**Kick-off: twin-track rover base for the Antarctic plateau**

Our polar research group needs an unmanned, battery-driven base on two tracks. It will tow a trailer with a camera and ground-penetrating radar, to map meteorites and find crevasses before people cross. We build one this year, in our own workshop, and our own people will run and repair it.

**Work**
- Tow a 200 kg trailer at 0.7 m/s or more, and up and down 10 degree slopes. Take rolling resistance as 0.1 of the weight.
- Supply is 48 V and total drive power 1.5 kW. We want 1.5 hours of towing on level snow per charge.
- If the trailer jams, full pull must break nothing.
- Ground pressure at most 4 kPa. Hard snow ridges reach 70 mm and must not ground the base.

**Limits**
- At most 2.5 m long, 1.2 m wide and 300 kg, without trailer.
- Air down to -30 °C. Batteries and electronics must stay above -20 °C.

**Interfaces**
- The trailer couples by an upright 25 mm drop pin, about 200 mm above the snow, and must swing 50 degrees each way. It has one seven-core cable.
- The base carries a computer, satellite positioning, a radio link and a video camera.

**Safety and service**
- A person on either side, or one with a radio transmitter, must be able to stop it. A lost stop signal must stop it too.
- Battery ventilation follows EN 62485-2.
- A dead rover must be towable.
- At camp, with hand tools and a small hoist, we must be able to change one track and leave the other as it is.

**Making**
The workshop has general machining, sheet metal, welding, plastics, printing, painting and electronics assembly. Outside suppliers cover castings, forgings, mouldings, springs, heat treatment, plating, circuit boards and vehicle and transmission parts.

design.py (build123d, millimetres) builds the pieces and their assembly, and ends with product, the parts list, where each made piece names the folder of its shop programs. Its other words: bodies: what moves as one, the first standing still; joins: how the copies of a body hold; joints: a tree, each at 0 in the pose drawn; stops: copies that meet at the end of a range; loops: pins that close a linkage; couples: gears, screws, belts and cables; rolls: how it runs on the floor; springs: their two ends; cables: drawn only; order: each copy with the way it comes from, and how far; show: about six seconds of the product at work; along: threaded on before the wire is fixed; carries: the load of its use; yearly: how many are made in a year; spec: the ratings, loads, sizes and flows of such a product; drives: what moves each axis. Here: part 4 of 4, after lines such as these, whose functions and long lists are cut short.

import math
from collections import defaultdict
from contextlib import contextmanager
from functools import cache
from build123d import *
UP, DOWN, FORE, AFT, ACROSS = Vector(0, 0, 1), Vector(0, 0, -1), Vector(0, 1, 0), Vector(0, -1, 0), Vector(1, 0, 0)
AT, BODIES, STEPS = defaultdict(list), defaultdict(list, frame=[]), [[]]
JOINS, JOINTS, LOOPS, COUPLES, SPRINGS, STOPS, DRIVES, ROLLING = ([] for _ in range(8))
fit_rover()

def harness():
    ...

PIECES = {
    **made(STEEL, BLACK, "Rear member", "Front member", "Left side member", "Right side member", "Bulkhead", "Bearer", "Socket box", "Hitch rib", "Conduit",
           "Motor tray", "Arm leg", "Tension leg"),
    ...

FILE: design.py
product = {
    "name": "Antarctic twin-track rover base",
    "yearly": 1,
    "pieces": PIECES,
    "bodies": BODIES,
    "joins": JOINS,
    "joints": JOINTS,
    "stops": STOPS,
    "loops": LOOPS,
    "couples": COUPLES,
    "springs": SPRINGS,
    "drives": DRIVES,
    "rolls": {"along": FORE, "wheels": ROLLING, "driven_by": ROLLING[0][0]},
    # 48 V: four 12 V 45 Ah batteries in series > 60 A slow fuse > isolator > contactor > two drivers (limited to 38 A each); 16 mm2 to the contactor, 10 mm2 to the drivers.
    #   Behind the isolator, 10 mm2 feed the branch fuses: 20 A for the charge socket (4 mm2) and 7.5 A for the converter (1.5 mm2). No pole is tied to the frame.
    # Motors: each on its driver by two 6 mm2 leads inside the spine; 18 A rated, 38 A peak.
    # 24 V, 6 A: converter, fed ahead of the contactor > computer (0.8 A) and through it the camera (0.2 A), radio stop (0.05 A) and control board (3 A).
    # Stop circuit: board plug "stop" > the radio stop's relay, from "loop in" to "loop out" > the mushroom buttons on the lid, the left and the right side, in series > back to the board, where it feeds the contactor's coil and both brakes.
    #   Opening it drops the contactor, which cuts the drivers, and lets the brakes' springs close. The side buttons' leads are tied under the motor trays.
    # Board outputs, each a MOSFET on a two-core cable: contactor coil 0.25 A, left and right brake 0.5 A, both heating mats 1.7 A.
    #   Each job has a plug of its own kind (JST series and pins): supply VH 2, stop XA 2, coil XA 3, mats XA 4, brakes XH 2, drivers XH 3, encoders XH 4, RS-232 XH 5.
    # 5 V, 0.1 A, from the board's regulator: both encoders (four cores each, inside the spine), the drivers' PWM and direction inputs, and the RS-232 transceiver.
    # Computer: RS-232 line to the board, GPS antenna, radio antenna, camera, and the seven-core trailer cable to the socket under the right corner, whose screen goes to the earth screw.
    "cables": list(harness()),
    "order": STEPS[0],
    "carries": [{"on": ["Tow shackle-1"], "newtons": 3000, "way": AFT}],  # the 200 kg trailer, stuck, against the peak pull of both tracks
    "show": [{"move": {"left drive": 540, "right drive": 540}, "seconds": 2},
             {"move": {"left drive": 900, "right drive": 720, "hitch": 45}, "seconds": 1.5},
             {"move": {"left drive": 720, "right drive": 1080, "hitch": -45}, "seconds": 1.5},
             {"move": {"left drive": 1080, "right drive": 1440, "hitch": 0}, "seconds": 1.5}],
    "spec": {"grams": 250000, "volts": 48, "watts": 1500, "hot": {"Heater-1": 40, "Heater-2": 40}},
}
